Hello,

We build small handling machines and need a compact AC servomotor with a built-in encoder for their fast axes. We'd take 20,000 a year and can pay about 250 euros each.

It must give 0.9 Nm at standstill, 0.55 Nm at 6,470 rpm (370 W) and 3.7 Nm at peak, and run to 9,000 rpm. Our drives work on 400 V mains and supply 2 A continuously, 8 A at peak. They need absolute position at 20 bits a turn over at least 3,000 turns, without a battery, and the winding temperature. A holding brake isn't needed.

The motor bolts to an aluminium plate, which may take up heat: 58 mm square IM B5 flange after DIN 42948, pilot 40 j6, four M4 screws on a 63 mm circle, put in from the motor's side. The shaft end is 9 k6 by 20 mm with a 3 mm key. A belt pulls with 250 N at its middle; bearings should last 20,000 hours at 6,470 rpm.

Motors stand side by side at 65 mm pitch. Behind the flange face there are 180 mm, and 110 mm from the motor's underside to the top of its connector. Mass: 1.6 kg at most.

One cable carries power and the two-wire encoder link, and has an M23 plug. Fitters must be able to turn the connector by hand through at least 270 degrees. They lean on it: allow 150 N downward at its mouth and 6 Nm against the end of its travel. The halls reach 40 C, with splashing water, so IP65 including the shaft, and no fan.

As a motor works you assemble on hand benches, where nothing can be soldered, and your moulding shop is short of capacity, so keep different moulded pieces few.

Regards

The designer's answer:

**What the loads come to**

The belt pulls 10 mm in front of the flange face. With bearing centres at 17 and 114 mm behind it, the front bearing carries 250 × 124 / 97 = 320 N and the rear one 70 N. Peak torque and belt pull meet at the keyway. If only the 7.2 mm under the keyway counts, shear is 50 MPa and bending 48 MPa, about 100 MPa combined; plain C45 steel yields above 300. The bending reverses every turn: doubled for the keyway's notch it is 96 MPa, against about 250 in fatigue.

**A short motor, without gears**

The output needs 9,000 rpm, so a gear would only force a smaller motor to run faster still. The rotor shaft is the output.

A distributed winding needs crossing end turns, which I estimate at 15 mm an end. Coils on single teeth need 5 mm. The body is 163 mm long with them; the other winding would bring it to about 183 mm, past the limit. I take twelve teeth and ten poles.

Separate tooth segments are easier to wind, but there are twelve stacks to handle and join. At this price each stator sheet stays one ring, and a needle winds through the slot openings. An opening of 2 mm, less two liners of 0.2 mm, leaves 1.6 mm for a 1.2 mm needle. Top speed means 750 Hz, hence 0.35 mm sheet. The rotor's flux is steady, so 0.5 mm will do there.

**Turns between current and voltage**

A pole of 9.4 × 36 mm at an estimated mean of 0.62 T carries 0.21 mWb. Each phase has 4 × 68 = 272 turns, which gives about 0.56 Nm/A: 1.6 A at standstill and, with some saturation, about 7 A at peak. The back EMF at 9,000 rpm is 0.56 × 942 / √3 = 305 V. With 200 turns the motor would draw 2.2 A at standstill, too much for the drive; with 350 it would make 392 V and leave nothing for the winding's own drop.

In 0.315 mm wire, 68 turns are 5.3 mm² of copper in a coil side of about 10.3 mm². That is a tight fill for a needle. A trial winding must show before release that all 68 go in; otherwise the wire must be thinner, and runs hotter.

**Where the heat goes**

A phase has about 26 m of wire, 8.7 ohms hot. At 1.6 A the three lose 67 W. The body's skin can shed perhaps half of that, so the machine's plate must take the rest. Flange and stator housing are therefore one aluminium casting.

Deep flutes along its corners make room for the mounting screws, and the wall under them is only 1.6 mm. A heavy shrink fit would make it yield, so interference is 0.03 mm. At 80 K of warming, aluminium outgrows steel by about 0.04 mm on this diameter and the grip is gone. Retaining compound fills the seat and holds the stack then; peak torque shears it by only 0.03 MPa.

**A rotor that passes through its bearing's bore**

The finished rotor is 29.2 mm across and goes in from the flange side, through the 32 mm bore of the front bearing. A 6201 there lasts (6.8 kN / 320 N)³ million turns, or 24,700 hours at 6,470 rpm. A 6001 would last about 10,000 hours, and its 28 mm bore wouldn't pass the rotor.

The rear 6001 is fixed and the front bearing floats against a wave spring, so the warm shaft grows away from the encoder.

Ten NdFeB magnets are glued to flats on the core. At 9,000 rpm each pulls outward with 49 N, which puts 11 MPa into the 0.2 mm glass wrap. The core grips the shaft on six narrow lands that yield when pressed on and so absorb punching scatter. I estimate that they hold 18 Nm, still to be tested; a flat backs them up.

**Position and temperature**

A bought optical multiturn unit gives 20 bits over 4,096 turns without a battery. Its taper seats in the shaft, and a thin sprung sheet keeps its body from turning. A PT1000 at the rear coil ends plugs into the encoder, which reports it over its link.

**A connector that turns and stays down**

A fixed outlet would need a variant for each direction. Here an elbow turns in a base on top of the motor. A disc spring of 700 N holds its collar down and, with the neck's O-ring, gives about 2.4 Nm of friction, which a hand overcomes with 61 N at the mouth. A push at the mouth, 39.5 mm from the axis, lifts the collar's far edge only above 700 × 11.5 / 28 = 287 N.

Two lugs limit travel to 318 degrees, so the leads can't wind up. At 6 Nm the lug on the base takes 465 N, about 120 MPa in bending at its root, which zinc bears, as it yields at about 220.

**Wiring without solder at the bench**

A ring-shaped board behind the coils joins them in star and is soldered in the winding shop. At the bench the leads drop through the elbow's neck and end in plugs and a screwed earth lug. The phase and sensor leads loop round a tube that keeps them off the shaft, long enough for the middle housing to stand 50 mm back while hands reach the plugs. That is why the body is split behind the stator.

**Water**

FKM O-rings of 1.5 mm cord sit in 1.2 mm grooves at both housing joints, squeezed by 20 %. The shaft seal runs on a hardened 15 mm ring at 7 m/s. A moulded gasket closes the connector's hood.

**Tools for 20,000 a year**

Milled from bar, the stator housing would start as 0.81 kg and end near 0.27 kg, mostly as chips. So the three housings are die-cast in A380 with drafted, cored rooms, and only seats and joints are turned. The connector's small shells are die-cast zinc. Stator and rotor sheets come from progressive dies. One moulded PPS insulator serves both ends of the stator, which saves a mould.

**Assembly and service**

The heated housing is shrunk over the wound stator. The middle housing, already carrying bearing and connector, is plugged in and screwed on. The rotor follows from the front, then spring, shim, circlip and seal. Encoder, rear cover, key and shipping cap come last. In service the encoder comes out under the cover, and its commutation angle must be stored again afterwards. The stator can't be replaced.

**Check against the brief**

- Standstill torque 0.9 Nm and 0.55 Nm at 6,470 rpm: to be tested. Both depend on the machine's plate as a heat sink.
- Peak 3.7 Nm: to be tested; the shaft bears it.
- 9,000 rpm on 400 V: met by calculation at light load, 305 V back EMF; the torque left there is to be tested.
- Drive current: 1.6 A and about 7 A by calculation, without the magnets' warming. 80 K weakens them by about a tenth: 1.8 A, with a quarter more heat, and 7.8 A. That is too near 8 A for an estimated flux, so torque per ampere must be measured hot; if it falls short, stack and magnets must be longer.
- Position: met, 20 bits and 4,096 turns. Temperature: met, over the encoder link.
- One cable: met, the M23 face carries three phases, earth and the encoder's pair.
- Flange, pilot, shaft end and M23 thread: met. Behind each mounting screw the housing's bosses leave only 1.6 mm beside the screw's axis, so a straight 3 mm hex key, 1.7 mm to its corners, can't turn there; a ball-ended key, held aslant, can.
- Bearing life: met by calculation, 24,700 hours; the grease's life is to be tested.
- Pitch: met by the body, 58 mm wide; with motors side by side, a plug turned sideways would hit the next connector. Length: met by the body, 163 mm; a plug turned rearward would reach past 180 mm. Height: met, 98.5 mm.
- Mass: met, about 1.4 kg (castings of the body 0.5, stator 0.3, rotor 0.3, the rest 0.3).
- Connector travel: missed in a row with the plug on, where the next connector leaves only 65 − 14 − 39.5 = 11.5 mm beyond the mouth; met, 318 degrees, on a motor standing free, and between neighbours with the plug off. Before release the buyer must agree that plugs come off for turning and point forward in a row, and his plug and cable must fit the 109 − 39.5 = 69.5 mm left there between the connector's mouth and the plate; otherwise an outlet has to be worked out that stays under 110 mm and whose plug and cable clear the neighbours through 270 degrees, which the model doesn't have. 150 N: the collar stays down. 6 Nm: the stop bears it. The hood's joint is to be tested under both.
- IP65, and 40 C without a fan: to be tested.
- No soldering at the bench: met.
- Few moulded pieces: four kinds in plastic and one in rubber, helped by the shared insulator.
- Price: not costed; parts and labour must be summed against 250 euros before release. Cast housings, one-piece sheets and the shared insulator serve it.

design.py (build123d, millimetres) builds the pieces and their assembly, and ends with product, the parts list, where each made piece names the folder of its shop programs. Its other words: bodies: what moves as one, the first standing still; joins: how the copies of a body hold; joints: a tree, each at 0 in the pose drawn; holds_by: the pair that keeps a setting, or hand, or load; loose: taken away before the rest moves; stops: copies that meet at the end of a range; cables: drawn only; order: each copy with the way it comes from, and how far; show: about six seconds of the product at work; stands: false if it is held, hung or bolted down; mounted: what a wall, door or bench holds; part_of: the larger machine; in_place: wound, tied or threaded where it sits; yearly: how many are made in a year; spec: the ratings, loads, sizes and flows of such a product; drives: what moves each axis; tolerances: datums, sizes and fits that matter, by piece. Part 1 of 3:

FILE: design.py
"""Permanent-magnet AC servomotor, 58 mm flange: 0.9 Nm, 9000 rpm, multiturn encoder, swivelling M23 connector.

Motor pieces are built along Z, which runs from the flange toward the rear, with Y up.
Connector pieces are built about the swivel axis Z, with Y toward the barrel.
"""
import functools
import math

from build123d import *


# ---- Flange: IM B5 after DIN 42948, pilot 40 j6, four holes on a 63 circle
SIDE, FLANGE_T, FLANGE_R = 58, 7, 6
HALF = SIDE / 2
PILOT_D, PILOT_H, PILOT_BORE = 40, 2.5, 34
RELIEF_W, RELIEF_H = 1.5, 0.2
MOUNT_PCD, MOUNT_D, MOUNT_SINK = 63, 4.5, 6.5
LEAD, SEAM, CAST_R = 0.5, 0.3, 0.7  # lead-in chamfers; broken edges at the joints; rounded edges of bosses, ears and flanges
DRAFT, INSERT_DRAFT = 1, 0.6

# ---- Body: a quarter of each section, as corners (x, y, radius)
FLUTED = [(17, HALF, 2.5), (17.8, 17.8, 4.5), (HALF, 17, 2.5)]
BANDED = [(18.2, HALF, 2), (23.7, 13.4, 3), (HALF, 13.2, 2)]
BOSS_Y, FLANK = 20.4, (BANDED[1][0] - BANDED[0][0]) / (HALF - BANDED[1][1])
BOSSED = [BANDED[0], (BANDED[0][0] + FLANK * (HALF - BOSS_Y), BOSS_Y, 1.5), (HALF, 19.7, 2)]
CHEEKED = [(21.6, 19.3, 1.5), *BANDED[1:]]
BOSS_AT, HOUSING_L, MIDDLE_L, COVER_L = 69, 86.5, 51, 25.5
COVER_AT = HOUSING_L + MIDDLE_L
EAR_T, COVER_FLANGE_T = 5, 4
EAR_SCREWS, COVER_SCREWS = (51.8, 33), (31, 50)
CUP_D, CUP_WALL, CUP_EDGE = 51.6, 2.4, 0.9
DOME_D, DOME_H, DOME_R, DOME_FALL = 39, 3.2, 60, 10
DIMPLE_D, DIMPLE_H = 11, 0.6
BAND_NARROWS = 2.6
PAD, PAD_H, PAD_R, SWIVEL_AT = 28.6, 1, 3, 109

# ---- Screws: diameter, pitch, clearance hole
M3, M25 = (3, 0.5, 3.4), (2.5, 0.45, 2.9)
CASE_SCREW_L, CASE_THREAD, PAD_THREAD = 10, 7, 5.8
SHORT_SCREW_L, LID_SCREW_L, LID_THREAD, ENCODER_SCREW_L, COUPLING_SCREW_L = 6, 10, 7.8, 30, 5
DRILL_PAST = 1  # a tap drill goes this far beyond the thread

# ---- Housing joints: spigots with O-rings
FRONT_SPIGOT_D, REAR_SPIGOT_D, SPIGOT_L, SPIGOT_WALL, SPIGOT_PLAY = 54, 51, 5.5, 2.5, 0.04
CORD, GROOVE_W, GROOVE_H, GROOVE_AT = 1.5, 2, 1.2, 1.8  # O-ring groove after ISO 3601-2

# ---- Shaft: end 9 k6 x 20 after DIN 748-3, key DIN 6885 A, centre hole DIN 332-2 M3
END_D, END_L, END_FIT = 9, 20, 0.01  # drawn at the upper limit of k6
KEY_W, KEY_L, KEYWAY_H, KEY_FIT = 3, 14, 1.8, 0.02  # keyway 3 P9
CENTRE_THREAD, CENTRE_SINK = 9, 5.3
COLLAR_D, CORE_SEAT_D, SEAT_OVERSIZE, TAIL_D, SHAFT_L = 18, 16, 0.02, 15, 122
TAPER_D, TAPER_L, TAPER, TAPER_THREAD = 8, 7.5, 1 / 3, 15  # encoder taper 1:3
BEARING_FIT, CORE_FIT, PRESS = 0.01, 0.1, 0.04  # interference on the diameter
CORE_LEAD = 2  # the cone from the tail up to the core's seat, which presses the sheets' lands back without shaving them
DRIVE_FLAT, FLAT_PLAY = 7.55, 0.02  # the flat that clocks the rotor sheets and backs up their press fit
CAP_D, CAP_L, CAP_R = 12.2, 24, 4.6

# ---- Bearings and shaft seal: bore, outside, width
SEAL_RACE = (12, 15, 12)  # a hardened ring on the shaft, on which the seal runs
SEAL, SEAL_AT, SEAL_FIT = (SEAL_RACE[1], 32, 7), 1, 0.2  # lip seal, form AS
FRONT_BEARING, FRONT_AT = (12, 32, 10), SEAL_RACE[2]  # 6201, put in on the rotor from the flange side, floating in the seal's H7 bore
REAR_BEARING, REAR_AT = (12, 28, 8), 110  # 6001, fixed
RING_D, BALL_D, RACE_H = {32: 18.4, 28: 17.1}, 3.5, 0.6  # inner rings and their raceways
FRONT_CLIP, BORE_CLIP, SHAFT_CLIP = (33.7, 1.2, 1.3), (29.4, 1.2, 1.3), (11.5, 1, 1.1)  # DIN 472 and 471: groove, thickness, groove width
SHIM = (22, 31.9, 1)  # DIN 988, between circlip and spring
FRONT_CLIP_AT = SEAL_AT + SEAL[2]
SPRING_AT = FRONT_CLIP_AT + FRONT_CLIP[1] + SHIM[2]
BEARING_SPRING = (26.6, 31.4, 0.4, FRONT_AT - SPRING_AT, 0.2)  # bore, outside, thickness, fitted height, drawn higher by
FRONT_HUB_D, FRONT_HUB_END, FLOOR_AT, RIB_T, RIBS = 38, 22.5, 6, 2.4, 4
HUB_D, REAR_HUB_AT, REAR_HOLE, WEB_T, CORE_R, ROOT_R = 35, 104.5, 24, 3.5, 1, 0.5
WEB_AT = REAR_AT + REAR_BEARING[2]
STATOR_ROOM_D, ENCODER_ROOM_D = 49.4, 50  # cored, at their mouths
WIRE_HOLE_D, SLOT_R, SLOT_W, SLOT_ANGLE = 17, 20.7, 4.4, 22  # the slot in the web passes sensor plug, earth lug and contacts
GUARD_BORE, GUARD_T, GUARD_L, GUARD_RIM_D, GUARD_IN, GUARD_PLAY = 17.4, 1.2, 27, 31, 3.8, 0.15
POWER_LEAD, SIGNAL_LEAD, SENSOR_LEAD = 1.4, 1, 0.7  # ETFE-insulated; the power leads are 0.5 mm2, 600 V

# ---- Stator: 12 teeth, needle-wound through the slot openings, 68 turns of 0.315 wire a tooth
TEETH, SHEET_T, SHEETS, STACK_AT = 12, 0.35, 103, 32  # thin sheet for 750 Hz at top speed
STACK_L = SHEETS * SHEET_T
STACK_END = STACK_AT + STACK_L
STATOR_D, STATOR_BORE, TOOTH_W, TIP_AT, YOKE_AT, SLOT_GAP, SLOT_CORNER = 50, 30, 4.2, 15.8, 21.8, 2, 0.4
# The housing is thin under its flutes, so it is only lightly shrunk on, at 120 C; retaining compound in the H7 bore holds the stack when it is hot.
SHRINK_FIT = 0.03
HEAD_ROOM_D, HEAD_ROOM_L, SLEEVE_T, SLEEVE_L = 48.6, 8.5, 0.25, 12.4
PEGS, PEG_L, PEG_AT, PEG_HOLE, PEG_FIT = 4, 2, 23, 1.7, 0.08
WIRE_D, LINER_T, LINER_OUT, LINER_EDGE, WEDGE_TOP, COIL_AT, COIL_HEAD, COIL_R = 0.315, 0.2, 1.4, 15.1, 22.1, 16.3, 5, 3
COIL_GAP, COIL_END = SLOT_GAP - 2 * LINER_T, YOKE_AT - LINER_T  # the gap is the way of the 1.2 mm needle
SADDLE_H, SADDLE_R, LIP_T, LIP_W, LIP_H = 2.6, 1, 0.9, 5.8, 5
WALL_D, WALL_H, POST_W, POST_H = 48.4, 5.6, 3, 7.5
WALL_FLAT, PEG_ANGLE = 23.8, 360 / TEETH  # a flat on the wall, one tooth from a peg, keeps the gate's stub clear of the housing
PIN_W, PIN_R, PIN_HOLE, PIN_L, PIN_IN, PIN_X, PIN_Y = 0.8, 0.12, 0.98, 8, 3.8, 3, 22.8
BOARD_D, BOARD_BORE, BOARD_T, BOARD_HOLE = 49, 31, 1.6, 1.2
BOARD_AT = STACK_END + POST_H
HEADER, HEADER_TOOTH, HEADER_Y, HEADER_ROW, HEADER_PITCH, HEADER_HOLE, HEADER_TAIL = (18.6, 4.4, 10), 5, 17.3, 16.7, 6, 1, 2.2
HEADER_POLES = (1, 0, -1)  # poles 1 to 3, phases U, V, W, in pitches from the header's middle
PHASE_PLUG, PHASE_PLUG_AT, PLUG_PLAY, BARB_AT, BARB_H, LATCH_W, LATCH_T = (15.8, 3, 14), 3.6, 0.1, 7, 0.7, 3.4, 1
SENSOR, SENSOR_TOOTH, SENSOR_AT, NOTCH_W, NOTCH_H = (2.2, 3.6, 1.4), 7, 18.6, 4, 1.2  # PT1000
SENSOR_SOCKET, SENSOR_PLUG, SENSOR_PLUG_AT = (6.4, 3.8, 9), (4.4, 2.2, 10), 5

# ---- Rotor: 10 surface magnets
CORE_SHEET_T, CORE_SHEETS = 0.5, 72  # the rotor's flux is steady, so its sheet is thicker
CORE_L = CORE_SHEETS * CORE_SHEET_T
CORE_END = STACK_AT + CORE_L
POLES, CORE_FLAT, CORE_RIB, MAGNET_W, MAGNET_D, WRAP_T = 10, 12, 0.9, 6.8, 28.8, 0.2
DISC_D, DISC_T = 29, 2.5
DISC_BORE = CORE_SEAT_D + SEAT_OVERSIZE - PRESS
CORE_BORE = CORE_SEAT_D + SEAT_OVERSIZE - CORE_FIT
LANDS, LAND_ANGLE, LOBE_D, LOBE_W = 6, 12, 16.2, 0.5  # the bore grips on narrow lands between shallow lobes

# ---- Encoder and its coupling
ENCODER_D, ENCODER_L, ENCODER_FOOT, ENCODER_PITCH, ENCODER_SEAT = 36, 28, 1, 26, 138.5
COUPLING_AT, COUPLING_T, COUPLING_PITCH, LUG_W = 125, 0.3, 43, 5.4
LEAF_SPAN, LEAF_W, SPOKE_W, COUPLING_HUB_D, COUPLING_BORE = 37, 0.6, 2.5, 17.6, 10
ENCODER_AT = COUPLING_AT + COUPLING_T
POST_D = 6.4
PLUG, PLUG_PITCH, PLUG_Y, PLUG_AT, PLUG_IN, PLUG_FIT = (8, 8, 3.5), 1.5, 13, 143, 2.5, 0.06  # width, height, length
EARTH_R, EARTH_ANGLE, EARTH_BOSS_H, LUG_D, LUG_T, LUG_L, WASHER_T = 19.6, 142, 3, 6, 0.6, 8.5, 0.4

# ---- Connector base and swivel
BASE, BASE_H, BASE_R, BASE_EDGE, BASE_SCREWS, BASE_SEAT, RECESS_D = 28, 7, 3, 1, 22.6, 5.2, 6.2
STOP_R, STOP_H, STOP_GAP, BASE_STOP, ELBOW_STOP = (11.9, 13.9), 3.4, 0.9, (142, 164), (20, 40)
BLEND_R, BLEND_H = (11.6, 12.8), 0.4  # the rim that blends the base into the elbow's collar
NECK_D, NECK_PLAY, NECK_END, NECK_BORE = 18, 0.05, -4, 13  # the neck runs in the base and, below it, in the pad
THROAT, THROAT_Y = (12, 7.4), -0.7  # the oval top of the passage through the neck
NECK_CLIP, NECK_CLIP_AT, CLIP_ROOM_D, NECK_RING_AT = (17, 1, 1.1), 0.3, 23, 3.4
SWIVEL_SPRING, SWIVEL_LIFT = (18.2, 22.6, 0.8, 1.15), 0.1  # disc spring: bore, outside, thickness, free height; its travel to flat
LEDGE_AT = NECK_CLIP_AT + NECK_CLIP[1] + SWIVEL_SPRING[2] + SWIVEL_LIFT
NECK_RING_D, BASE_RING_D = 15, 23
SWIVEL_POSE = -5

# ---- Connector elbow and hood
NECK_COLLAR_D, UNDER, BARREL_Z, TOP = 23.4, 11.3, 25.5, 39.5
LID_SCREW_X, LID_SCREW_Y, LID_BOSS_R, LID_SEAT, LID_RECESS_D, LID_RECESS_ANGLES = 10.5, -3.5, 3.4, 36.4, 5.4, (-45, 10)
NOSE_R, NOSE_Y, CREASE_R, TOP_EDGE, LOW_EDGE, KEEL = 10.7, -3, 2, 1.8, 3, 10.2
ELBOW_W = LID_SCREW_X + LID_BOSS_R
JOINT_Y, JOINT_R, JOINT_LEDGE, JOINT_STEP, JOINT_TOP, JOINT_GAP = 4.5, 7.5, 33, -7.2, 37, 0.1
JOINT_LEAN = 3  # the joint's upright run leans as far as the steel that shuts on it in the elbow's die needs
NOSE_RELIEF = 0.25  # the elbow's nose stays clear of the hood, which seats only on the ledge under its screws
TAIL_Y, CHIN_Y, HOOD_END = 6, 14.2, 23.5
# Hood sections: y, half width, half width of the top, height where the side ends above and below, half width of the bottom, its height
HOOD_ROWS = [(10, 13.8, 10.9, 36, 13.4, 9.7, 9.3), (14, 13.5, 8.8, 33.2, 13.8, 8.4, 8.6), (18, 13.1, 5.6, 29.8, 15.6, 6.2, 8.7),
             (21, 12.7, 2.8, 27.4, 19.4, 3.2, 9.8), (HOOD_END, 12.2, 0.5, 26, 24.8, 0.5, 13)]
NICK_L, NICK_W, NICK_H, NICK_R, NICK_ANGLE = 4.8, 1.4, 1, 7.5, 29
ROOM_FLOOR, ROOM_NARROW, ROOM_WIDE, ROOM_FRONT = 13.5, 6.9, 11, -11
GASKET_W, GASKET_T, GASKET_PRESS = 1, 0.8, 0.3
HOOK_Y, HOOK_L, HOOK_W, HOOK_H, HOOK_RAMP, HOOK_PLAY = 8, 2.6, 6, 1.4, 20, 0.2
SHELL_Y, SHELL_ANGLE, CRIMP_AT, CRIMP_D, CRIMP_H = -7.8, 150, 4.9, 3.4, 5  # earth screw and lug in the elbow
SHELL_Z = ROOM_FLOOR + EARTH_BOSS_H
BULKHEAD_Y, BULKHEAD_T, WINDOW_D, WINDOW_FLAT = 14, 2, 15.4, 6.8

# ---- Barrel: M23 x 1 with quick-lock flats, and its insert, a keyed M23 power face with 3 + PE + 4 pins; lengths from the hood's bulkhead
BARREL_AT = BULKHEAD_Y + BULKHEAD_T
BARREL_L, BARREL_D, BARREL_THREAD, BARREL_FLATS = 23.5, 21, (23, 1, 11.5, 18), 20.6
BARREL_SEAT_L, BARREL_STEP, PLUG_RING = HOOD_END - BARREL_AT, 9.1, (20, 2)
BARREL_BORES = [(18.6, 6.4), (17.3, 9.5), (16.4, 11), (18.4, BARREL_L)]  # diameter, up to
BARREL_CLIP, BARREL_CLIP_AT, BARREL_CLIP_D, HOOD_GROOVE_D = (20.4, 1, 1.1), 2.8, 22, 22.7  # the snap ring that locks it in the hood
BARREL_NOSE, KNURL = (19.6, 1.2), (4.2, 7.2)  # the cone that spreads the ring; the knurl from, to, drawn plain
INSERT_PLAY, INSERT_RING, INSERT_GLAND, INSERT_FLOOR, SHROUD_BORE, SHROUD_H = 0.2, (17, 1), 1.4, 4.5, 14.1, 12
CODING_W, CODING_AT = 2, 6.1  # the key in the shroud, which turns the plug right 4 mm before it meets the outer pins
MOAT_W, MOAT_H, MOAT_ANGLES = 1.2, 3, (3, 177, 240, 300)  # grooves between the pins, for creepage
RETAINER_T, RETAINER_KEY_L, DOWEL_D, DOWEL_L, DOWEL_ANGLES = 2, 5, 1.6, 2, (6, 174)
RETAINER_FLAT = 7.7  # a flat on the retainer's flange leaves room for the stubs of its own gate and the insert's
POWER_PIN, SIGNAL_PIN, CONTACT_R, CONTACT_OUT, CONTACT_IN, CONTACT_SUNK = (2, 2.6), (1, 1.8), 5, 8, 3, 3.8  # pin and body diameters
EARTH_LEADS = 1.5  # the earth pin makes first and breaks last
SHOULDER_H, SHOULDER_L, CONTACT_PLAY = 0.3, 0.8, 0.1  # the contacts float, so that they find the plug's sockets
POWER_ANGLES, SIGNAL_ANGLES = (210, 270, 330), (36, 72, 108, 144)

LOW, HIGH = (Align.CENTER, Align.CENTER, Align.MIN), (Align.CENTER, Align.CENTER, Align.MAX)
SLOPE, INSERT_SLOPE = math.tan(math.radians(DRAFT)), math.tan(math.radians(INSERT_DRAFT))
HALF_SLOT = math.radians(180 / TEETH)


def polar(r, angle):
    return r * math.cos(math.radians(angle)), r * math.sin(math.radians(angle))


def grid(size):
    return [(i * size[0] / 2, j * size[1] / 2) for i, j in ((1, 1), (-1, 1), (-1, -1), (1, -1))]


def shape(corners, plane=Plane.XY):
    """A polygon; a corner with a third number is rounded by that radius."""
    area = sum(a[0] * b[1] - a[1] * b[0] for a, b in zip(corners, corners[1:] + corners[:1]))
    with BuildSketch(plane) as sketch:
        Polygon(*[c[:2] for c in (corners if area > 0 else corners[::-1])], align=None)
        for x, y, *radius in corners:
            if radius:
                fillet(sketch.vertices().sort_by_distance((x, y, 0))[0], radius[0])
    return sketch.sketch


def both_sides(half):
    return [*half, *[(-x, *rest) for x, *rest in half[::-1]]]


def section(quarter, z=0):
    """The body's outline from one quarter of it."""
    return shape(both_sides([*quarter, *[(x, -y, r) for x, y, r in quarter[::-1]]]), Plane.XY.offset(z))


def profile(corners):
    """Half a section (radius, z), to be revolved about Z."""
    return shape(corners, Plane.XZ)


def ring(inner, outer, z0, z1):
    return profile([(inner / 2, z0), (outer / 2, z0), (outer / 2, z1), (inner / 2, z1)])


def sector(radii, angles, z):
    with BuildSketch(Plane.XY.offset(z)) as sketch:
        Circle(radii[1])
        Circle(radii[0], mode=Mode.SUBTRACT)
        Polygon((0, 0), *[polar(2 * radii[1], a) for a in angles], align=None, mode=Mode.INTERSECT)
    return sketch.sketch


def tapped(screw, depth, sink=None, angle=90):
    """A tapped hole from z = 0 down, with its countersink and the point of its drill."""
    d, pitch, _ = screw
    core, mouth, end = (d - pitch) / 2, (sink or d + pitch) / 2, depth + DRILL_PAST
    with BuildPart() as hole:
        revolve(profile([(0, 0), (mouth, 0), (d / 2, (d / 2 - mouth) / math.tan(math.radians(angle / 2))), (d / 2, -depth),
                         (core, -depth), (core, -end), (0, -end - core / math.tan(math.radians(70)))]), Axis.Z)
    return hole.part


def end_edges(builder):
    faces = builder.faces().sort_by(Axis.Z)
    return faces[0].edges() + faces[-1].edges()


def spigot(d):
    """Outside of a housing spigot, from its tip up to the joint face at z = 0."""
    r, tip, groove = (d - SPIGOT_PLAY) / 2, -SPIGOT_L, d / 2 - GROOVE_H
    return [(r - LEAD, tip), (r, tip + LEAD), (r, -GROOVE_AT - GROOVE_W), (groove, -GROOVE_AT - GROOVE_W), (groove, -GROOVE_AT), (r, -GROOVE_AT), (r, 0)]


def socket(d, face):
    """The bore that takes a spigot, from the joint face down."""
    r = d / 2
    return [(r + LEAD, face), (r, face - 2 * LEAD), (r, face - SPIGOT_L - LEAD)]


# ---------------------------------------------------------------- housings

@functools.cache
def housing_skin():
    """Flange, fluted barrel and screw bosses; the ends of the flutes are drafted for the die's side slides."""
    lean = 0.22
    with BuildPart() as skin:
        with BuildSketch():
            RectangleRounded(SIDE, SIDE, FLANGE_R)
        extrude(amount=FLANGE_T + 1)
        extrude(section(BOSSED, BOSS_AT - 1), HOUSING_L - BOSS_AT + 1)
        revolve(profile([(20, FLANGE_T + lean), (42, FLANGE_T - lean), (42, BOSS_AT + lean), (20, BOSS_AT - lean)]), Axis.Z, mode=Mode.SUBTRACT)
        fillet([edge for face in skin.faces().filter_by(GeomType.CONE) for edge in face.outer_wire().edges()], CAST_R)
        extrude(section(FLUTED, FLANGE_T - 1), BOSS_AT - FLANGE_T + 2)
    return skin.part


@functools.cache
def housing_room():
    """The cored room for the stator, round the ribbed hub of the front bearing."""
    mouth, hub = STATOR_ROOM_D / 2, FRONT_HUB_D / 2
    with BuildPart() as room:
        revolve(profile([(0, HOUSING_L), (mouth, HOUSING_L), (mouth - (HOUSING_L - FLOOR_AT) * SLOPE, FLOOR_AT, CORE_R), (hub + 1.2, FLOOR_AT, CORE_R),
                         (hub, FRONT_HUB_END, CORE_R), (0, FRONT_HUB_END)]), Axis.Z)
        for k in range(RIBS):
            rib = shape(both_sides([(RIB_T / 2 + 0.5, FLOOR_AT - 1), (RIB_T / 2, FRONT_HUB_END - 3, CORE_R)]), Plane.XZ.rotated((0, 0, 360 / RIBS * k)))
            extrude(rib, HALF, mode=Mode.SUBTRACT)
            fillet(room.edges(Select.NEW), ROOT_R)
    return room.part


def housing_front():
    """Turned from the flange side: the pilot's bore and the cone that leads bearing and seal in."""
    bore = PILOT_BORE / 2
    return [(bore + SEAM, -PILOT_H), (bore, SEAM - PILOT_H), (bore, -0.5), (SEAL[1] / 2, 0.5)]


def housing_stator_seat():
    head = STACK_AT - HEAD_ROOM_L
    mouth = socket(FRONT_SPIGOT_D, HOUSING_L)
    return [*mouth, (STATOR_D / 2 + LEAD, mouth[-1][1]), (STATOR_D / 2, mouth[-1][1] - 3 * LEAD), (STATOR_D / 2, STACK_AT), (HEAD_ROOM_D / 2, STACK_AT),
            (HEAD_ROOM_D / 2, head), (HEAD_ROOM_D / 2 - 1, head - 1)]


def housing_bearing_seat():
    """The mouth of the one bore that takes bearing and seal; it is turned right through with the stator's seat."""
    seat = FRONT_BEARING[1] / 2
    return [(seat + LEAD, FRONT_HUB_END), (seat, FRONT_HUB_END - LEAD)]


def pilot():
    r = PILOT_D / 2
    return [(r - LEAD, -PILOT_H), (r, LEAD - PILOT_H), (r, 0)]


@functools.cache
def make_stator_housing():
    with BuildPart() as housing:
        add(housing_skin())
        chamfer(end_edges(housing), SEAM)
        revolve(profile([(0, -PILOT_H), *pilot(), (0, 0)]), Axis.Z)
        revolve(ring(PILOT_D, PILOT_D + 2 * RELIEF_W, 0, RELIEF_H), Axis.Z, mode=Mode.SUBTRACT)
        add(housing_room(), mode=Mode.SUBTRACT)
        seat = housing_stator_seat()
        revolve(profile([(0, HOUSING_L), *seat, (0, seat[-1][1])]), Axis.Z, mode=Mode.SUBTRACT)
        revolve(profile([(0, -PILOT_H), *housing_front(), *housing_bearing_seat()[::-1], (0, FRONT_HUB_END)]), Axis.Z, mode=Mode.SUBTRACT)
        revolve(ring(0, FRONT_CLIP[0], FRONT_CLIP_AT, FRONT_CLIP_AT + FRONT_CLIP[2]), Axis.Z, mode=Mode.SUBTRACT)
        with Locations(Rot(180, 0, 0)):
            with PolarLocations(MOUNT_PCD / 2, 4, 45):
                CounterSinkHole(MOUNT_D / 2, MOUNT_SINK / 2, FLANGE_T + 1, 90)
        with Locations([(x, y, HOUSING_L) for x, y in grid(EAR_SCREWS)]):
            add(tapped(M3, CASE_THREAD), mode=Mode.SUBTRACT)
    return housing.part


# Places along the middle housing, from its front joint face
HUB_Z, WEB_Z, POST_Z, SWIVEL_Z = (a - HOUSING_L for a in (REAR_HUB_AT, WEB_AT, COUPLING_AT, SWIVEL_AT))
PAD_TOP = Plane((0, HALF + PAD_H, SWIVEL_Z), x_dir=(1, 0, 0), z_dir=(0, 1, 0))


@functools.cache
def middle_skin():
    """Ears, banded body and the pad under the connector."""
    with BuildPart() as skin:
        extrude(section(BOSSED), EAR_T)
        fillet(skin.edges().group_by(Axis.Z)[-1], CAST_R)
        extrude(section(BANDED, EAR_T - 1), MIDDLE_L - EAR_T + 1)
        with BuildSketch(PAD_TOP):
            RectangleRounded(PAD, PAD, PAD_R)
        extrude(amount=-PAD_H)
    return skin.part


@functools.cache
def middle_front_room():
    """The cored wire chamber round the hub of the rear bearing."""
    mouth, hub = FRONT_SPIGOT_D / 2 - SPIGOT_WALL, HUB_D / 2
    with BuildPart() as room:
        revolve(profile([(0, -SPIGOT_L), (mouth, -SPIGOT_L), (mouth - (WEB_Z + SPIGOT_L) * SLOPE, WEB_Z, CORE_R / 2), (hub + 0.2, WEB_Z, CORE_R / 2),
                         (hub - 0.2, HUB_Z, CORE_R), (0, HUB_Z)]), Axis.Z)
        with Locations((*polar(EARTH_R, EARTH_ANGLE), WEB_Z - EARTH_BOSS_H)):
            Cone(POST_D / 2 + 0.3, POST_D / 2 + 0.5, EARTH_BOSS_H + 1, align=LOW, mode=Mode.SUBTRACT)
    return room.part


@functools.cache
def middle_rear_room():
    """The cored encoder room with the two posts of the coupling, and the wire slot through the web."""
    mouth, floor = ENCODER_ROOM_D / 2, WEB_Z + WEB_T
    with BuildPart() as room:
        revolve(profile([(0, MIDDLE_L), (mouth, MIDDLE_L), (mouth - (MIDDLE_L - floor) * 2 * SLOPE, floor, CORE_R), (0, floor)]), Axis.Z)
        with BuildSketch(Plane.XY.offset(POST_Z)):
            with GridLocations(COUPLING_PITCH + POST_D, 0, 2, 1):
                SlotCenterToCenter(POST_D, POST_D)
        extrude(amount=floor - POST_Z - 1, taper=-3 * DRAFT, mode=Mode.SUBTRACT)
        fillet(room.edges(Select.NEW), ROOT_R)
        with BuildSketch(Plane.XY.offset(WEB_Z - 1)):
            SlotArc(Edge.make_circle(SLOT_R, start_angle=90 - SLOT_ANGLE, end_angle=90 + SLOT_ANGLE), SLOT_W)
        extrude(amount=WEB_T + 1, taper=-2 * DRAFT)
    return room.part


def middle_wire_hole():
    with BuildPart() as hole:
        with BuildSketch(PAD_TOP):
            Circle(WIRE_HOLE_D / 2)
        extrude(amount=-(HALF + PAD_H - SLOT_R), taper=2 * DRAFT)
    return hole.part


def neck_seat():
    """The bore in the pad that pilots the connector and guides the lower end of its neck."""
    r = NECK_D / 2
    return [(r + LEAD, 0), (r, -LEAD), (r, NECK_END - LEAD)]


@functools.cache
def make_lead_guard():
    """A tube round the shaft, bonded into the hub of the rear bearing, that keeps the loops of the leads off it."""
    bore, seat = GUARD_BORE / 2, (REAR_BEARING[1] - GUARD_PLAY) / 2
    root = bore + GUARD_L * SLOPE
    with BuildPart() as guard:
        revolve(profile([(bore, -GUARD_L), (bore + GUARD_T, -GUARD_L, LEAD), (root + GUARD_T, -GUARD_T, CORE_R + GUARD_T / 2), (GUARD_RIM_D / 2, -GUARD_T, LEAD), (GUARD_RIM_D / 2, 0),
                         (seat, 0), (seat, GUARD_IN - LEAD), (seat - SEAM, GUARD_IN), (seat - GUARD_T + GUARD_IN * SLOPE, GUARD_IN), (seat - GUARD_T, 0, ROOT_R),
                         (root, 0, CORE_R + GUARD_T / 2)]), Axis.Z)
    return guard.part


def middle_bearing_seat():
    seat = REAR_BEARING[1] / 2
    return [(seat + LEAD, HUB_Z), (seat, HUB_Z + LEAD), (seat, WEB_Z), (REAR_HOLE / 2, WEB_Z), (REAR_HOLE / 2, WEB_Z + WEB_T)]


@functools.cache
def make_middle_housing():
    clip = REAR_AT - HOUSING_L
    with BuildPart() as middle:
        add(middle_skin())
        chamfer(end_edges(middle), SEAM)
        revolve(profile([(0, -SPIGOT_L), *spigot(FRONT_SPIGOT_D), (0, 0)]), Axis.Z)
        for room in (middle_front_room(), middle_rear_room(), middle_wire_hole()):
            add(room, mode=Mode.SUBTRACT)
        revolve(profile([(0, HUB_Z), *middle_bearing_seat(), (0, WEB_Z + WEB_T)]), Axis.Z, mode=Mode.SUBTRACT)
        revolve(ring(0, BORE_CLIP[0], clip - BORE_CLIP[2], clip), Axis.Z, mode=Mode.SUBTRACT)
        seat = socket(REAR_SPIGOT_D, MIDDLE_L)
        revolve(profile([(0, MIDDLE_L), *seat, (0, seat[-1][1])]), Axis.Z, mode=Mode.SUBTRACT)
        with Locations(grid(EAR_SCREWS)):
            Cylinder(M3[2] / 2, EAR_T, align=LOW, mode=Mode.SUBTRACT)
        with Locations([(x, y, MIDDLE_L) for x, y in grid(COVER_SCREWS)]):
            add(tapped(M3, CASE_THREAD), mode=Mode.SUBTRACT)
        with BuildPart(mode=Mode.PRIVATE) as counterbore:
            revolve(profile([(0, 0), *neck_seat(), (0, NECK_END - LEAD)]), Axis.Z)
        with Locations(PAD_TOP):
            add(counterbore.part, mode=Mode.SUBTRACT)
            with GridLocations(BASE_SCREWS, BASE_SCREWS, 2, 2):
                add(tapped(M3, PAD_THREAD), mode=Mode.SUBTRACT)
        with Locations([(x * COUPLING_PITCH / 2, 0, POST_Z) for x in (1, -1)]):
            add(tapped(M25, LID_THREAD), mode=Mode.SUBTRACT)
        with Locations((*polar(EARTH_R, EARTH_ANGLE), WEB_Z + WEB_T)):
            add(tapped(M3, WEB_T + EARTH_BOSS_H + 1), mode=Mode.SUBTRACT)
    return middle.part


def dome(less=0.0):
    """Half section of all that lies under the cover's rear face."""
    top, rim = COVER_L - less, COVER_L - DOME_H - less
    with BuildSketch(Plane.XZ) as sketch:
        with BuildLine():
            Polyline((0, top), (0, -SIDE), (SIDE, -SIDE), (SIDE, rim - (SIDE - DOME_D / 2) * math.tan(math.radians(DOME_FALL))), (DOME_D / 2, rim))
            RadiusArc((DOME_D / 2, rim), (DIMPLE_D / 2, top), -DOME_R)
            Line((DIMPLE_D / 2, top), (0, top))
        make_face()
    return sketch.sketch


@functools.cache
def cover_skin():
    """A round cup with a low dome, side bands that curve in toward the rear, and a flange for the screws."""
    with BuildPart() as skin:
        extrude(section(CHEEKED), COVER_L, taper=DRAFT)
        Cone(CUP_D / 2, CUP_D / 2 - COVER_L * SLOPE, COVER_L, align=LOW)
        with BuildSketch(Plane.XZ):
            with BuildLine():
                side = TangentArc((HALF + 0.1, 0), (HALF - BAND_NARROWS, COVER_L - DOME_H), tangent=(-SLOPE, 1))
                Polyline(side @ 1, (0, SIDE), (0, 0), side @ 0)
            make_face()
            mirror(about=Plane.YZ)
        extrude(amount=SIDE, both=True, mode=Mode.INTERSECT)
        revolve(dome(), Axis.Z, mode=Mode.INTERSECT)
        fillet(skin.faces().filter_by(GeomType.CONE).sort_by(Axis.Z)[-1].outer_wire().edges(), CUP_EDGE)
        with BuildPart() as flange:
            extrude(section(BANDED), COVER_FLANGE_T, taper=DRAFT)
            fillet(flange.edges().group_by(Axis.Z)[-1], CAST_R)
        fillet(skin.edges().filter_by_position(Axis.Z, COVER_FLANGE_T - 0.01, COVER_FLANGE_T + 0.01).filter_by(GeomType.CIRCLE).sort_by(SortBy.RADIUS)[-2:], LEAD)
        with Locations((0, 0, COVER_L - DIMPLE_H)):
            Cone(DIMPLE_D / 2 - 2 * DIMPLE_H, DIMPLE_D / 2 - DIMPLE_H, DIMPLE_H, align=LOW, mode=Mode.SUBTRACT)
    return skin.part


@functools.cache
def cover_room():
    mouth = REAR_SPIGOT_D / 2 - SPIGOT_WALL
    with BuildPart() as room:
        with Locations((0, 0, -SPIGOT_L)):
            Cone(mouth, mouth - 2 * SLOPE * (COVER_L + SPIGOT_L), COVER_L + SPIGOT_L, align=LOW)
        revolve(dome(CUP_WALL), Axis.Z, mode=Mode.INTERSECT)
        fillet(room.edges().filter_by(GeomType.CIRCLE).sort_by(Axis.Z)[1], CORE_R)
    return room.part


@functools.cache
def make_rear_cover():
    with BuildPart() as cover:
        add(cover_skin())
        chamfer(cover.faces().sort_by(Axis.Z)[0].edges(), SEAM)
        revolve(profile([(0, -SPIGOT_L), *spigot(REAR_SPIGOT_D), (0, 0)]), Axis.Z)
        add(cover_room(), mode=Mode.SUBTRACT)
        with Locations(grid(COVER_SCREWS)):
            Cylinder(M3[2] / 2, COVER_FLANGE_T, align=LOW, mode=Mode.SUBTRACT)
    return cover.part


# ---------------------------------------------------------------- rotor

def shaft_steps():
    """Diameter and rear end of each step of the shaft."""
    return [(END_D + END_FIT, 0), (FRONT_BEARING[0] + BEARING_FIT, FRONT_AT + FRONT_BEARING[2]), (COLLAR_D, STACK_AT - DISC_T),
            (CORE_SEAT_D + SEAT_OVERSIZE, CORE_END + DISC_T + LEAD + CORE_LEAD), (TAIL_D, REAR_AT), (REAR_BEARING[0] + BEARING_FIT, SHAFT_L)]


def shaft_outline(steps):
    """Corners (radius, z) from the front end to the rear end; every outer corner is chamfered, and a cone leads onto the core's seat."""
    corners, start = [], -END_L
    for k, (d, end) in enumerate(steps):
        before, after = steps[k - 1][0] if k else 0, steps[k + 1][0] if k + 1 < len(steps) else 0
        edge = LEAD if k in (0, len(steps) - 1) else SEAM
        corners += [(d / 2 - edge, start), (d / 2, start + edge)] if d > before else [(d / 2, start)]
        if after == TAIL_D:
            corners += [(d / 2, end - CORE_LEAD)]
        else:
            corners += [(d / 2, end - edge), (d / 2 - edge, end)] if d > after else [(d / 2, end)]
        start = end
    return corners


def make_shaft():
    with BuildPart() as shaft:
        revolve(profile([(0, -END_L), *shaft_outline(shaft_steps()), (0, SHAFT_L)]), Axis.Z)
        revolve(ring(SHAFT_CLIP[0], COLLAR_D, WEB_AT, WEB_AT + SHAFT_CLIP[2]), Axis.Z, mode=Mode.SUBTRACT)
        with BuildSketch(Plane((0, END_D / 2 - KEYWAY_H, -END_L / 2), x_dir=(0, 0, 1), z_dir=(0, 1, 0))):
            SlotOverall(KEY_L, KEY_W - KEY_FIT)
        extrude(amount=KEY_W, mode=Mode.SUBTRACT)
        with Locations((0, DRIVE_FLAT, STACK_AT)):
            Box(CORE_SEAT_D, CORE_SEAT_D, SHAFT_L, align=(Align.CENTER, Align.MIN, Align.MIN), mode=Mode.SUBTRACT)
        with Locations(Location((0, 0, -END_L), (180, 0, 0))):
            add(tapped(M3, CENTRE_THREAD, CENTRE_SINK, 60), mode=Mode.SUBTRACT)
        with Locations((0, 0, SHAFT_L)):
            add(tapped(M3, TAPER_THREAD), mode=Mode.SUBTRACT)
        with Locations((0, 0, SHAFT_L - TAPER_L)):
            Cone((TAPER_D - TAPER * TAPER_L) / 2, TAPER_D / 2, TAPER_L, align=LOW, mode=Mode.SUBTRACT)
    return shaft.part


def rotor_sheet():
    """A decagon with a rib at each corner, which places the magnets, round a bore with a flat.

    The lands in the bore yield as the shaft goes in, and so take up the scatter of punching without stretching the ring.
    """
    corner = CORE_FLAT / math.cos(math.pi / POLES)
    with BuildSketch() as sheet:
        RegularPolygon(corner, POLES)
        with PolarLocations(corner, POLES):
            Circle(CORE_RIB / 2)
        with BuildSketch(mode=Mode.SUBTRACT):
            Circle(CORE_BORE / 2)
            with PolarLocations(0, LANDS):
                SlotArc(Edge.make_circle((LOBE_D - LOBE_W) / 2, start_angle=LAND_ANGLE / 2, end_angle=360 / LANDS - LAND_ANGLE / 2), LOBE_W)
            with Locations((0, DRIVE_FLAT + FLAT_PLAY)):
                Rectangle(CORE_SEAT_D, CORE_SEAT_D, align=(Align.CENTER, Align.MIN), mode=Mode.SUBTRACT)
    return sheet.sketch


def make_rotor_lamination():
    with BuildPart() as lamination:
        extrude(rotor_sheet(), CORE_SHEET_T)
    return lamination.part


def make_magnet():
    with BuildPart() as magnet:
        with BuildSketch():
            with Locations((0, CORE_FLAT)):
                Rectangle(MAGNET_W, CORE_FLAT, align=(Align.CENTER, Align.MIN))
            Circle(MAGNET_D / 2, mode=Mode.INTERSECT)
        extrude(amount=CORE_L)
    return magnet.part


def make_magnet_wrap():
    with BuildPart() as wrap:
        revolve(ring(MAGNET_D, MAGNET_D + 2 * WRAP_T, 0, CORE_L), Axis.Z)
    return wrap.part


def make_balance_disc():
    with BuildPart() as disc:
        revolve(ring(DISC_BORE, DISC_D, 0, DISC_T), Axis.Z)
        chamfer(disc.edges().filter_by(GeomType.CIRCLE), SEAM)
    return disc.part


def make_key():
    with BuildPart() as key:
        with BuildSketch(Plane((0, 0, 0), x_dir=(0, 0, 1), z_dir=(0, 1, 0))):
            SlotOverall(KEY_L, KEY_W)
        extrude(amount=KEY_W)
        chamfer(key.edges().group_by(Axis.Y)[-1] + key.edges().group_by(Axis.Y)[0], 0.2)
    return key.part


def make_shaft_cap():
    """A soft dipped cap, as it sits stretched over shaft and key."""
    with BuildPart() as cap:
        revolve(profile([(END_D / 2, -LEAD), (CAP_D / 2, -LEAD, LEAD), (CAP_D / 2, -LEAD - CAP_L, CAP_R), (0, -LEAD - CAP_L),
                         (0, 1 - CAP_L), (END_D / 2, 1 - CAP_L, CAP_R - 1.5)]), Axis.Z)
        with Locations((0, 0, 1 - END_L)):
            Box(KEY_W, END_D / 2 - KEYWAY_H + KEY_W, END_L, align=(Align.CENTER, Align.MIN, Align.MIN), mode=Mode.SUBTRACT)
    return cap.part


# ---------------------------------------------------------------- stator

def in_slot(x, y):
    """A point beside the upright tooth, seen from the upright slot that lies on its +x side."""
    return x * math.cos(HALF_SLOT) - y * math.sin(HALF_SLOT), x * math.sin(HALF_SLOT) + y * math.cos(HALF_SLOT)


def at_opening(gap, y):
    """Where a line across the upright tooth, at the height y, meets the near side of a gap down the middle of the slot."""
    return in_slot(y * math.tan(HALF_SLOT) - gap / 2 / math.cos(HALF_SLOT), y)


def slot_corners(inset=0.0, start=STATOR_BORE / 2 - 1):
    """One upright slot, from its opening round to its opening; inset gives the inside of a liner."""
    gap, flank, tip, yoke, r = SLOT_GAP - 2 * inset, TOOTH_W / 2 + inset, TIP_AT + inset, YOKE_AT - inset, SLOT_CORNER - inset
    edge = (*at_opening(gap, tip), inset) if inset else at_opening(gap, tip)
    half = [(-gap / 2, start), edge, (*in_slot(flank, tip), r), (*in_slot(flank, yoke), r)]
    return [*half, (0, yoke / math.cos(HALF_SLOT), r), *both_sides(half)[len(half):]]


def slots():
    with BuildSketch() as sketch:
        with PolarLocations(0, TEETH, 180 / TEETH):
            add(shape(slot_corners()))
    return sketch.sketch


def make_stator_lamination():
    with BuildPart() as lamination:
        with BuildSketch():
            Circle((STATOR_D + SHRINK_FIT) / 2)
            Circle(STATOR_BORE / 2, mode=Mode.SUBTRACT)
            add(slots(), mode=Mode.SUBTRACT)
            with PolarLocations(PEG_AT, PEGS):
                Circle(PEG_HOLE / 2, mode=Mode.SUBTRACT)
        extrude(amount=SHEET_T)
    return lamination.part


def make_slot_liner():
    """Covers yoke and flanks, returns under the tooth tips and lines the opening."""
    with BuildPart() as liner:
        extrude(shape(slot_corners(0, LINER_EDGE) + slot_corners(LINER_T, LINER_EDGE)[::-1]), STACK_L + 2 * LINER_OUT)
    return liner.part


def make_slot_wedge():
    """Slid in after winding: its legs part the two coils, and its feet lap the liner's returns, 2.5 mm of creepage from coil to steel."""
    toe, sole = TOOTH_W / 2 + SLOT_CORNER, TIP_AT + LINER_T
    outside = [in_slot(toe, sole + LINER_T), at_opening(COIL_GAP, sole + LINER_T), (-COIL_GAP / 2, WEDGE_TOP, 2 * LINER_T)]
    inside = [in_slot(toe, sole), (*at_opening(COIL_GAP - 2 * LINER_T, sole), LINER_T), (LINER_T - COIL_GAP / 2, WEDGE_TOP - LINER_T, LINER_T)]
    with BuildPart() as wedge:
        extrude(shape(both_sides(outside) + both_sides(inside)[::-1]), STACK_L + 2 * LINER_OUT)
    return wedge.part


def liner_rebates():
    """Room for the ends of the liners, which overlap the insulator for creepage."""
    with BuildPart() as rebates:
        extrude(slots(), LINER_OUT + 0.1)
    return rebates.part


def make_insulating_sleeve():
    outside = STATOR_D - SPIGOT_PLAY
    with BuildPart() as sleeve:
        revolve(ring(outside - 2 * SLEEVE_T, outside, 0, SLEEVE_L), Axis.Z)
    return sleeve.part


def tooth_saddle():
    """What sits on the end of one tooth: a saddle for the wire, a lip, and a rib that keeps the wire off the wedges' feet."""
    lip = TIP_AT + LINER_T - LIP_T / 2
    with BuildPart() as saddle:
        extrude(shape(both_sides([(TOOTH_W / 2 + LINER_T, 0), (TOOTH_W / 2 + LINER_T, SADDLE_H, SADDLE_R)]), Plane.XZ.offset(-lip)), lip - PEG_AT)
        for width, y, height in ((LIP_W, lip, LIP_H), (TOOTH_W - 2 * LINER_T, COIL_AT - LIP_T / 2, LIP_H - LEAD)):
            with BuildSketch():
                with Locations((0, y)):
                    Rectangle(width, LIP_T)
            extrude(amount=height, taper=DRAFT / 2)
    return saddle.part


@functools.cache
def make_tooth_insulator():
    """One ring for each end of the stack, pressed on by its pegs; its wall carries the pins and, on twelve posts, the board."""
    with BuildPart() as insulator:
        Cone(WALL_D / 2, WALL_D / 2 - POST_H * SLOPE, POST_H, align=LOW)
        with BuildSketch():
            RegularPolygon(COIL_END, TEETH, major_radius=False, rotation=180 / TEETH)
        extrude(amount=POST_H, taper=-DRAFT, mode=Mode.SUBTRACT)
        with BuildSketch(Plane.XY.offset(WALL_H)):
            Circle(STATOR_D)
            with PolarLocations(PEG_AT, TEETH):
                Rectangle(2 * POST_W, POST_W, mode=Mode.SUBTRACT)
        extrude(amount=POST_H - WALL_H, mode=Mode.SUBTRACT)
        saddle = tooth_saddle()
        with PolarLocations(0, TEETH):
            add(saddle)
        add(liner_rebates(), mode=Mode.SUBTRACT)
        extrude(shape(both_sides([(WALL_D / 2, WALL_FLAT), (WALL_D / 2, WALL_D)])), POST_H, taper=-INSERT_DRAFT, mode=Mode.SUBTRACT)
        with PolarLocations(PEG_AT, PEGS, PEG_ANGLE):
            Cylinder((PEG_HOLE + PEG_FIT) / 2, PEG_L, align=HIGH)
        chamfer(insulator.edges().group_by(Axis.Z)[0], SEAM)
        with Locations([(x, y, WALL_H) for x, y in pin_places()]):
            Cylinder(PIN_HOLE / 2, PIN_IN, align=HIGH, mode=Mode.SUBTRACT)
    return insulator.part


def make_coil():
    # The 68 turns are drawn as one solid
    width = lambda y: 2 * y * math.tan(HALF_SLOT) - COIL_GAP / math.cos(HALF_SLOT)
    with BuildPart() as coil:
        for y in (COIL_AT, COIL_END):
            with BuildSketch(Plane.XZ.offset(-y)):
                RectangleRounded(width(y), STACK_L + 2 * COIL_HEAD, COIL_R)
        loft(ruled=True)
        with BuildSketch(Plane.XZ):
            RectangleRounded(TOOTH_W + 2 * LINER_T, STACK_L + 2 * SADDLE_H, SADDLE_R)
        extrude(amount=-STATOR_D, mode=Mode.SUBTRACT)
        with Locations([(x * (TOOTH_W / 2 + LINER_T), COIL_END, 0) for x in (1, -1)]):
            Box(SLOT_CORNER, SLOT_CORNER, STACK_L + 2 * LINER_OUT, mode=Mode.SUBTRACT)
    return coil.part


def make_terminal_pin():
    """Square wire: only its corners cut into the round hole, and they hold the wrapped end of the coil."""
    with BuildPart() as pin:
        with BuildSketch():
            RectangleRounded(PIN_W, PIN_W, PIN_R)
        extrude(amount=PIN_L)
        chamfer(end_edges(pin), 0.1)
    return pin.part


def tooth(k):
    """The place of tooth k; tooth 0 is at the top."""
    return Rot(0, 0, 360 / TEETH * k)


def pin_places():
    return [tuple((tooth(k) * Pos(x, PIN_Y)).position)[:2] for k in range(TEETH) for x in (PIN_X, -PIN_X)]


def make_connection_board():
    with BuildPart() as board:
        with BuildSketch():
            Circle(BOARD_D / 2)
            Circle(BOARD_BORE / 2, mode=Mode.SUBTRACT)
            with Locations(pin_places()):
                Circle(BOARD_HOLE / 2, mode=Mode.SUBTRACT)
            with Locations((0, HEADER_ROW)):
                with GridLocations(HEADER_PITCH, 0, 3, 1):
                    Circle(HEADER_HOLE / 2, mode=Mode.SUBTRACT)
            with Locations(tooth(SENSOR_TOOTH - HEADER_TOOTH) * Pos(0, BOARD_BORE / 2 + NOTCH_H - NOTCH_W / 2)):
                Circle(NOTCH_W / 2, mode=Mode.SUBTRACT)
        extrude(amount=BOARD_T)
    return board.part


def phase_plug_body(play=0.0):
    with BuildPart() as body:
        with Locations((0, 0, PHASE_PLUG_AT)):
            Box(PHASE_PLUG[0] + play, PHASE_PLUG[1] + play, PHASE_PLUG[2], align=LOW)
        chamfer(body.edges().filter_by(Axis.Z).group_by(Axis.Y)[0].sort_by(Axis.X)[0], 1)  # keyed corner
    return body.part


def make_phase_header():
    side = HEADER[1] / 2
    with BuildPart() as header:
        Box(*HEADER, align=LOW)
        add(phase_plug_body(PLUG_PLAY), mode=Mode.SUBTRACT)
        extrude(shape([(side, BARB_AT), (side + BARB_H, BARB_AT), (side + BARB_H, BARB_AT + 0.5), (side, HEADER[2] - 0.5)], Plane.YZ), LATCH_W / 2, both=True)
        with Locations([(k * HEADER_PITCH, HEADER_ROW - HEADER_Y) for k in (-1, 0, 1)]):
            Cylinder((HEADER_HOLE - PLUG_PLAY) / 2, HEADER_TAIL, align=HIGH)
    return header.part


def make_phase_plug():
    hook, arm, top, catch = HEADER[1] / 2 + PLUG_PLAY, HEADER[1] / 2 + BARB_H + PLUG_PLAY, PHASE_PLUG_AT + PHASE_PLUG[2], BARB_AT - PLUG_PLAY
    with BuildPart() as plug:
        add(phase_plug_body())
        extrude(shape([(0, top), (arm + LATCH_T, top, 1), (arm + LATCH_T, catch - 2), (arm, catch - 2), (hook, catch - 0.5), (hook, catch), (arm, catch),
                       (arm, top - 1.5), (0, top - 1.5)], Plane.YZ), LATCH_W / 2, both=True)
    return plug.part


def make_temperature_sensor():
    with BuildPart() as sensor:
        Box(*SENSOR, align=LOW)
    return sensor.part


def sensor_plug_body(less=0.0):
    with BuildPart() as body:
        with Locations((0, 0, SENSOR_PLUG_AT)):
            Box(SENSOR_PLUG[0] - less, *SENSOR_PLUG[1:], align=LOW)
        chamfer(body.edges().filter_by(Axis.Z).group_by(Axis.Y)[0].sort_by(Axis.X)[0], 0.8)  # keyed corner
    return body.part


def make_sensor_socket():
    with BuildPart() as part:
        Box(*SENSOR_SOCKET, align=LOW)
        add(sensor_plug_body(PLUG_FIT), mode=Mode.SUBTRACT)
    return part.part


def make_sensor_plug():
    return sensor_plug_body()


# ---------------------------------------------------------------- encoder

def keyed_block(width):
    """The plug's outline, with one corner cut off as its key."""
    with BuildPart() as block:
        Box(width, *PLUG[1:], align=(Align.CENTER, Align.MIN, Align.MIN))
        chamfer(block.edges().filter_by(Axis.Y).group_by(Axis.Z)[-1].sort_by(Axis.X)[-1], 1)
    return block.part


def make_encoder_body():
    with BuildPart() as body:
        revolve(profile([(TAPER_D / 2 + 0.03, ENCODER_FOOT), (ENCODER_D / 2, ENCODER_FOOT, 0.5), (ENCODER_D / 2, ENCODER_L - 10), (ENCODER_D / 2 - 0.5, ENCODER_L - 10),
                         (ENCODER_D / 2 - 0.5, ENCODER_L, 1.5), (TAPER_D / 2 + 0.03, ENCODER_L)]), Axis.Z)
        with GridLocations(0, ENCODER_PITCH, 1, 2):
            Cylinder(LUG_W / 2, ENCODER_FOOT, align=LOW)
            Cylinder(M25[0] / 2, COUPLING_SCREW_L + 1, align=LOW, mode=Mode.SUBTRACT)
        with Locations((0, PLUG_Y + PLUG_IN, PLUG_AT - ENCODER_AT - 2)):
            Box(ENCODER_D, ENCODER_D, ENCODER_L, align=(Align.CENTER, Align.MIN, Align.MIN), mode=Mode.SUBTRACT)
        with Locations((0, PLUG_Y, PLUG_AT - ENCODER_AT)):
            add(keyed_block(PLUG[0] - PLUG_FIT), mode=Mode.SUBTRACT)
    return body.part

def make_encoder_shaft():
    tip, r = SHAFT_L - TAPER_L + 1, TAPER_D / 2
    corners = [(M3[2] / 2, tip), (r - TAPER * (TAPER_L - 1) / 2, tip), (r, SHAFT_L), (r, ENCODER_AT + ENCODER_L - 1), (2.9, ENCODER_AT + ENCODER_L - 1),
               (2.9, ENCODER_SEAT), (M3[2] / 2, ENCODER_SEAT)]
    with BuildPart() as shaft:
        revolve(profile([(x, z - ENCODER_AT) for x, z in corners]), Axis.Z)
    return shaft.part


def make_encoder_plug():
    return keyed_block(PLUG[0])


def coupling_sheet():
    """A stiff cross with a slender leaf along each side, and a lug in the middle of each leaf: two for the housing, two for the encoder.

    One pair of leaves gives way to run-out in x, the other in y; torque only pulls along them.
    """
    outside, diagonal = (LEAF_SPAN + LEAF_W, ENCODER_PITCH + LEAF_W), math.degrees(math.atan2(ENCODER_PITCH, LEAF_SPAN))
    with BuildSketch() as sheet:
        Circle(COUPLING_HUB_D / 2)
        for k in (1, -1):
            Rectangle(2 * LEAF_SPAN, SPOKE_W, rotation=k * diagonal)
        Rectangle(*outside, mode=Mode.INTERSECT)
        with BuildSketch():
            Rectangle(*outside)
            Rectangle(LEAF_SPAN - LEAF_W, ENCODER_PITCH - LEAF_W, mode=Mode.SUBTRACT)
        with BuildSketch():
            SlotCenterToCenter(COUPLING_PITCH, LUG_W)
            Rectangle(LEAF_SPAN, 2 * LUG_W, mode=Mode.SUBTRACT)
        with GridLocations(0, ENCODER_PITCH, 1, 2):
            Circle(LUG_W / 2)
        fillet(sheet.vertices().filter_by(lambda v: abs(v.X) < outside[0] / 2 + 0.1 and abs(v.X) > 1 and abs(v.Y) > 1), ROOT_R)
        Circle(COUPLING_BORE / 2, mode=Mode.SUBTRACT)
    return sheet.sketch


def coupling_holes():
    return [(k * COUPLING_PITCH / 2, 0) for k in (1, -1)] + [(0, k * ENCODER_PITCH / 2) for k in (1, -1)]


def make_encoder_coupling():
    with BuildPart() as coupling:
        extrude(coupling_sheet(), COUPLING_T)
        with Locations(coupling_holes()):
            Hole(M25[2] / 2)
    return coupling.part


# ---------------------------------------------------------------- connector

@functools.cache
def base_skin():
    with BuildPart() as skin:
        with BuildSketch():
            RectangleRounded(BASE, BASE, BASE_R)
        extrude(amount=BASE_H, taper=DRAFT)
        fillet(skin.edges().group_by(Axis.Z)[-1], BASE_EDGE)
        with BuildSketch(Plane.XZ):
            with BuildLine():
                inner, outer = BLEND_R
                rim = Polyline((outer, BASE_H), (inner, BASE_H), (inner + SLOPE, BASE_H + BLEND_H), (outer - BLEND_H, BASE_H + BLEND_H))
                RadiusArc(rim @ 1, rim @ 0, -1.5 * BLEND_H)
            make_face()
        revolve(axis=Axis.Z)
        extrude(sector(STOP_R, BASE_STOP, BASE_H - BASE_EDGE), STOP_H + BASE_EDGE, taper=DRAFT)
        with BuildSketch(Plane.XY.offset(BASE_SEAT)):
            with GridLocations(BASE_SCREWS + RECESS_D, BASE_SCREWS + RECESS_D, 2, 2):
                RectangleRounded(2 * RECESS_D, 2 * RECESS_D, RECESS_D / 2)
        extrude(amount=BASE_H, taper=-2 * DRAFT, mode=Mode.SUBTRACT)
        with GridLocations(BASE_SCREWS, BASE_SCREWS, 2, 2):
            Cone(M3[2] / 2 - 0.05, M3[2] / 2 + 0.15, BASE_SEAT, align=LOW, mode=Mode.SUBTRACT)
    return skin.part


def base_bore():
    """Turned from below: the step for the O-ring, the room for the neck's ring and spring, and the bore in which the neck turns."""
    step, room, bore = BASE_RING_D / 2 + CORD, CLIP_ROOM_D / 2, NECK_D / 2
    return [(step, 0), (step, GROOVE_H), (room, GROOVE_H), (room, LEDGE_AT), (bore, LEDGE_AT), (bore, BASE_H - LEAD), (bore + SEAM, BASE_H)]


def make_connector_base():
    with BuildPart() as base:
        add(base_skin())
        revolve(profile([(0, 0), *base_bore(), (0, BASE_H)]), Axis.Z, mode=Mode.SUBTRACT)
    return base.part


@functools.cache
def connector_front():
    """The upright front of the connector: a round nose between two screw bosses, drafted both ways from the barrel's height."""
    with BuildPart() as front:
        with BuildSketch(Plane.XY.offset(BARREL_Z)) as plan:
            with Locations((0, LID_SCREW_Y)):
                Rectangle(2 * ELBOW_W, BASE, align=(Align.CENTER, Align.MIN))
                with GridLocations(2 * LID_SCREW_X, 0, 2, 1):
                    Circle(LID_BOSS_R)
            with Locations((0, NOSE_Y)):
                Circle(NOSE_R)
            fillet(plan.vertices().filter_by(lambda v: v.Y < NOSE_Y and 1 < abs(v.X) < LID_SCREW_X - 0.1), CREASE_R)
        for height, lean in ((TOP, DRAFT), (KEEL, -DRAFT)):
            with BuildPart() as half:
                extrude(plan.sketch, height - BARREL_Z, dir=(0, 0, 1))
                draft(half.faces() - half.faces().filter_by(Axis.Z), Plane.XY.offset(BARREL_Z), lean)
        fillet(front.edges().group_by(Axis.Z)[-1], TOP_EDGE)
        fillet(front.edges().group_by(Axis.Z)[0], LOW_EDGE)
        split(bisect_by=Plane.XZ.offset(-TAIL_Y))
    return front.part


def hood_section(y, w, top_w, high, low, keel_w, keel):
    with BuildSketch(Plane.XZ.offset(-y)) as sketch:
        with BuildLine():
            Line((-top_w, TOP), (top_w, TOP))
            Line((-keel_w, keel), (keel_w, keel))
            for k in (1, -1):
                for end, corner in ((high, (k * top_w, TOP)), (low, (k * keel_w, keel))):
                    side = Line((k * w, BARREL_Z), (k * (w - abs(end - BARREL_Z) * SLOPE), end))
                    TangentArc(side @ 1, corner, tangent=side % 1)
        make_face()
    return sketch.sketch


@functools.cache
def connector_tail():
    """The hood's flowing tail, from the front's square section to the round seat of the barrel."""
    run, rise = math.tan(math.radians(45 - DRAFT / 2)), 1 - math.sin(math.radians(DRAFT))
    first = (TAIL_Y, ELBOW_W, ELBOW_W - (TOP - BARREL_Z) * SLOPE - TOP_EDGE * run, TOP - TOP_EDGE * rise, KEEL + LOW_EDGE * rise,
             ELBOW_W - (BARREL_Z - KEEL) * SLOPE - LOW_EDGE * run, KEEL)
    with BuildPart() as tail:
        loft([hood_section(*row) for row in (first, *HOOD_ROWS)])
    return tail.part


def under_joint(dy=0.0, dz=0.0, relief=0.0):
    """All that lies in front of and below the stepped joint between elbow and hood, shifted by dy and dz; relief lowers its top step."""
    top = JOINT_TOP - relief
    corners = [(JOINT_Y + JOINT_LEDGE * math.tan(math.radians(JOINT_LEAN)), 0), (JOINT_Y, JOINT_LEDGE, JOINT_R), (JOINT_STEP, JOINT_LEDGE + (JOINT_Y - JOINT_STEP) * SLOPE),
               (JOINT_STEP - 0.2, top), (-SIDE, top + (SIDE + JOINT_STEP) * SLOPE), (-SIDE, 0)]
    with BuildPart() as region:
        extrude(shape([(y - 0.3 + dy, z + dz, *r) for y, z, *r in corners], Plane.YZ), SIDE, both=True)
    return region.part


def elbow_room(grow=0.0):
    """The wire room of the elbow, narrow between the screws and open to the rear."""
    half = [(ROOM_WIDE + grow, BASE), (ROOM_WIDE + grow, 3.6 - grow / 2, 1 + grow), (ROOM_NARROW + grow, 0.2 - grow / 2, 2 - grow),
            (ROOM_NARROW + grow, ROOM_FRONT + 3 - grow / 2, 2 + grow), (2.8 + grow / 3, ROOM_FRONT - grow, 5 + grow)]
    with BuildPart() as room:
        extrude(shape(both_sides(half), Plane.XY.offset(ROOM_FLOOR - grow)), TOP, taper=-DRAFT)
        fillet(room.edges().group_by(Axis.Z)[0], ROOT_R + grow)
    return room.part


def neck():
    """Outside of the elbow's neck, from its end up to the collar."""
    r, clip, groove = (NECK_D - NECK_PLAY) / 2, NECK_CLIP[0] / 2, NECK_D / 2 - GROOVE_H
    return [(r - SEAM, NECK_END), (r, NECK_END + SEAM), (r, NECK_CLIP_AT), (clip, NECK_CLIP_AT), (clip, NECK_CLIP_AT + NECK_CLIP[2]), (r, NECK_CLIP_AT + NECK_CLIP[2]),
            (r, NECK_RING_AT), (groove, NECK_RING_AT), (groove, NECK_RING_AT + GROOVE_W), (r, NECK_RING_AT + GROOVE_W), (r, BASE_H)]


def neck_passage():
    """Round, with a flared mouth, where the leads come in and are free to twist; oval where it opens into the wire room."""
    with BuildPart() as passage:
        with BuildSketch(Plane.XY.offset(NECK_END)):
            Circle(NECK_BORE / 2 + LEAD)
        with BuildSketch(Plane.XY.offset(NECK_END + 2 * LEAD)):
            Circle(NECK_BORE / 2)
        with BuildSketch(Plane.XY.offset(ROOM_FLOOR)):
            with Locations((0, THROAT_Y)):
                Ellipse(THROAT[0] / 2, THROAT[1] / 2)
        loft(ruled=True)
    return passage.part
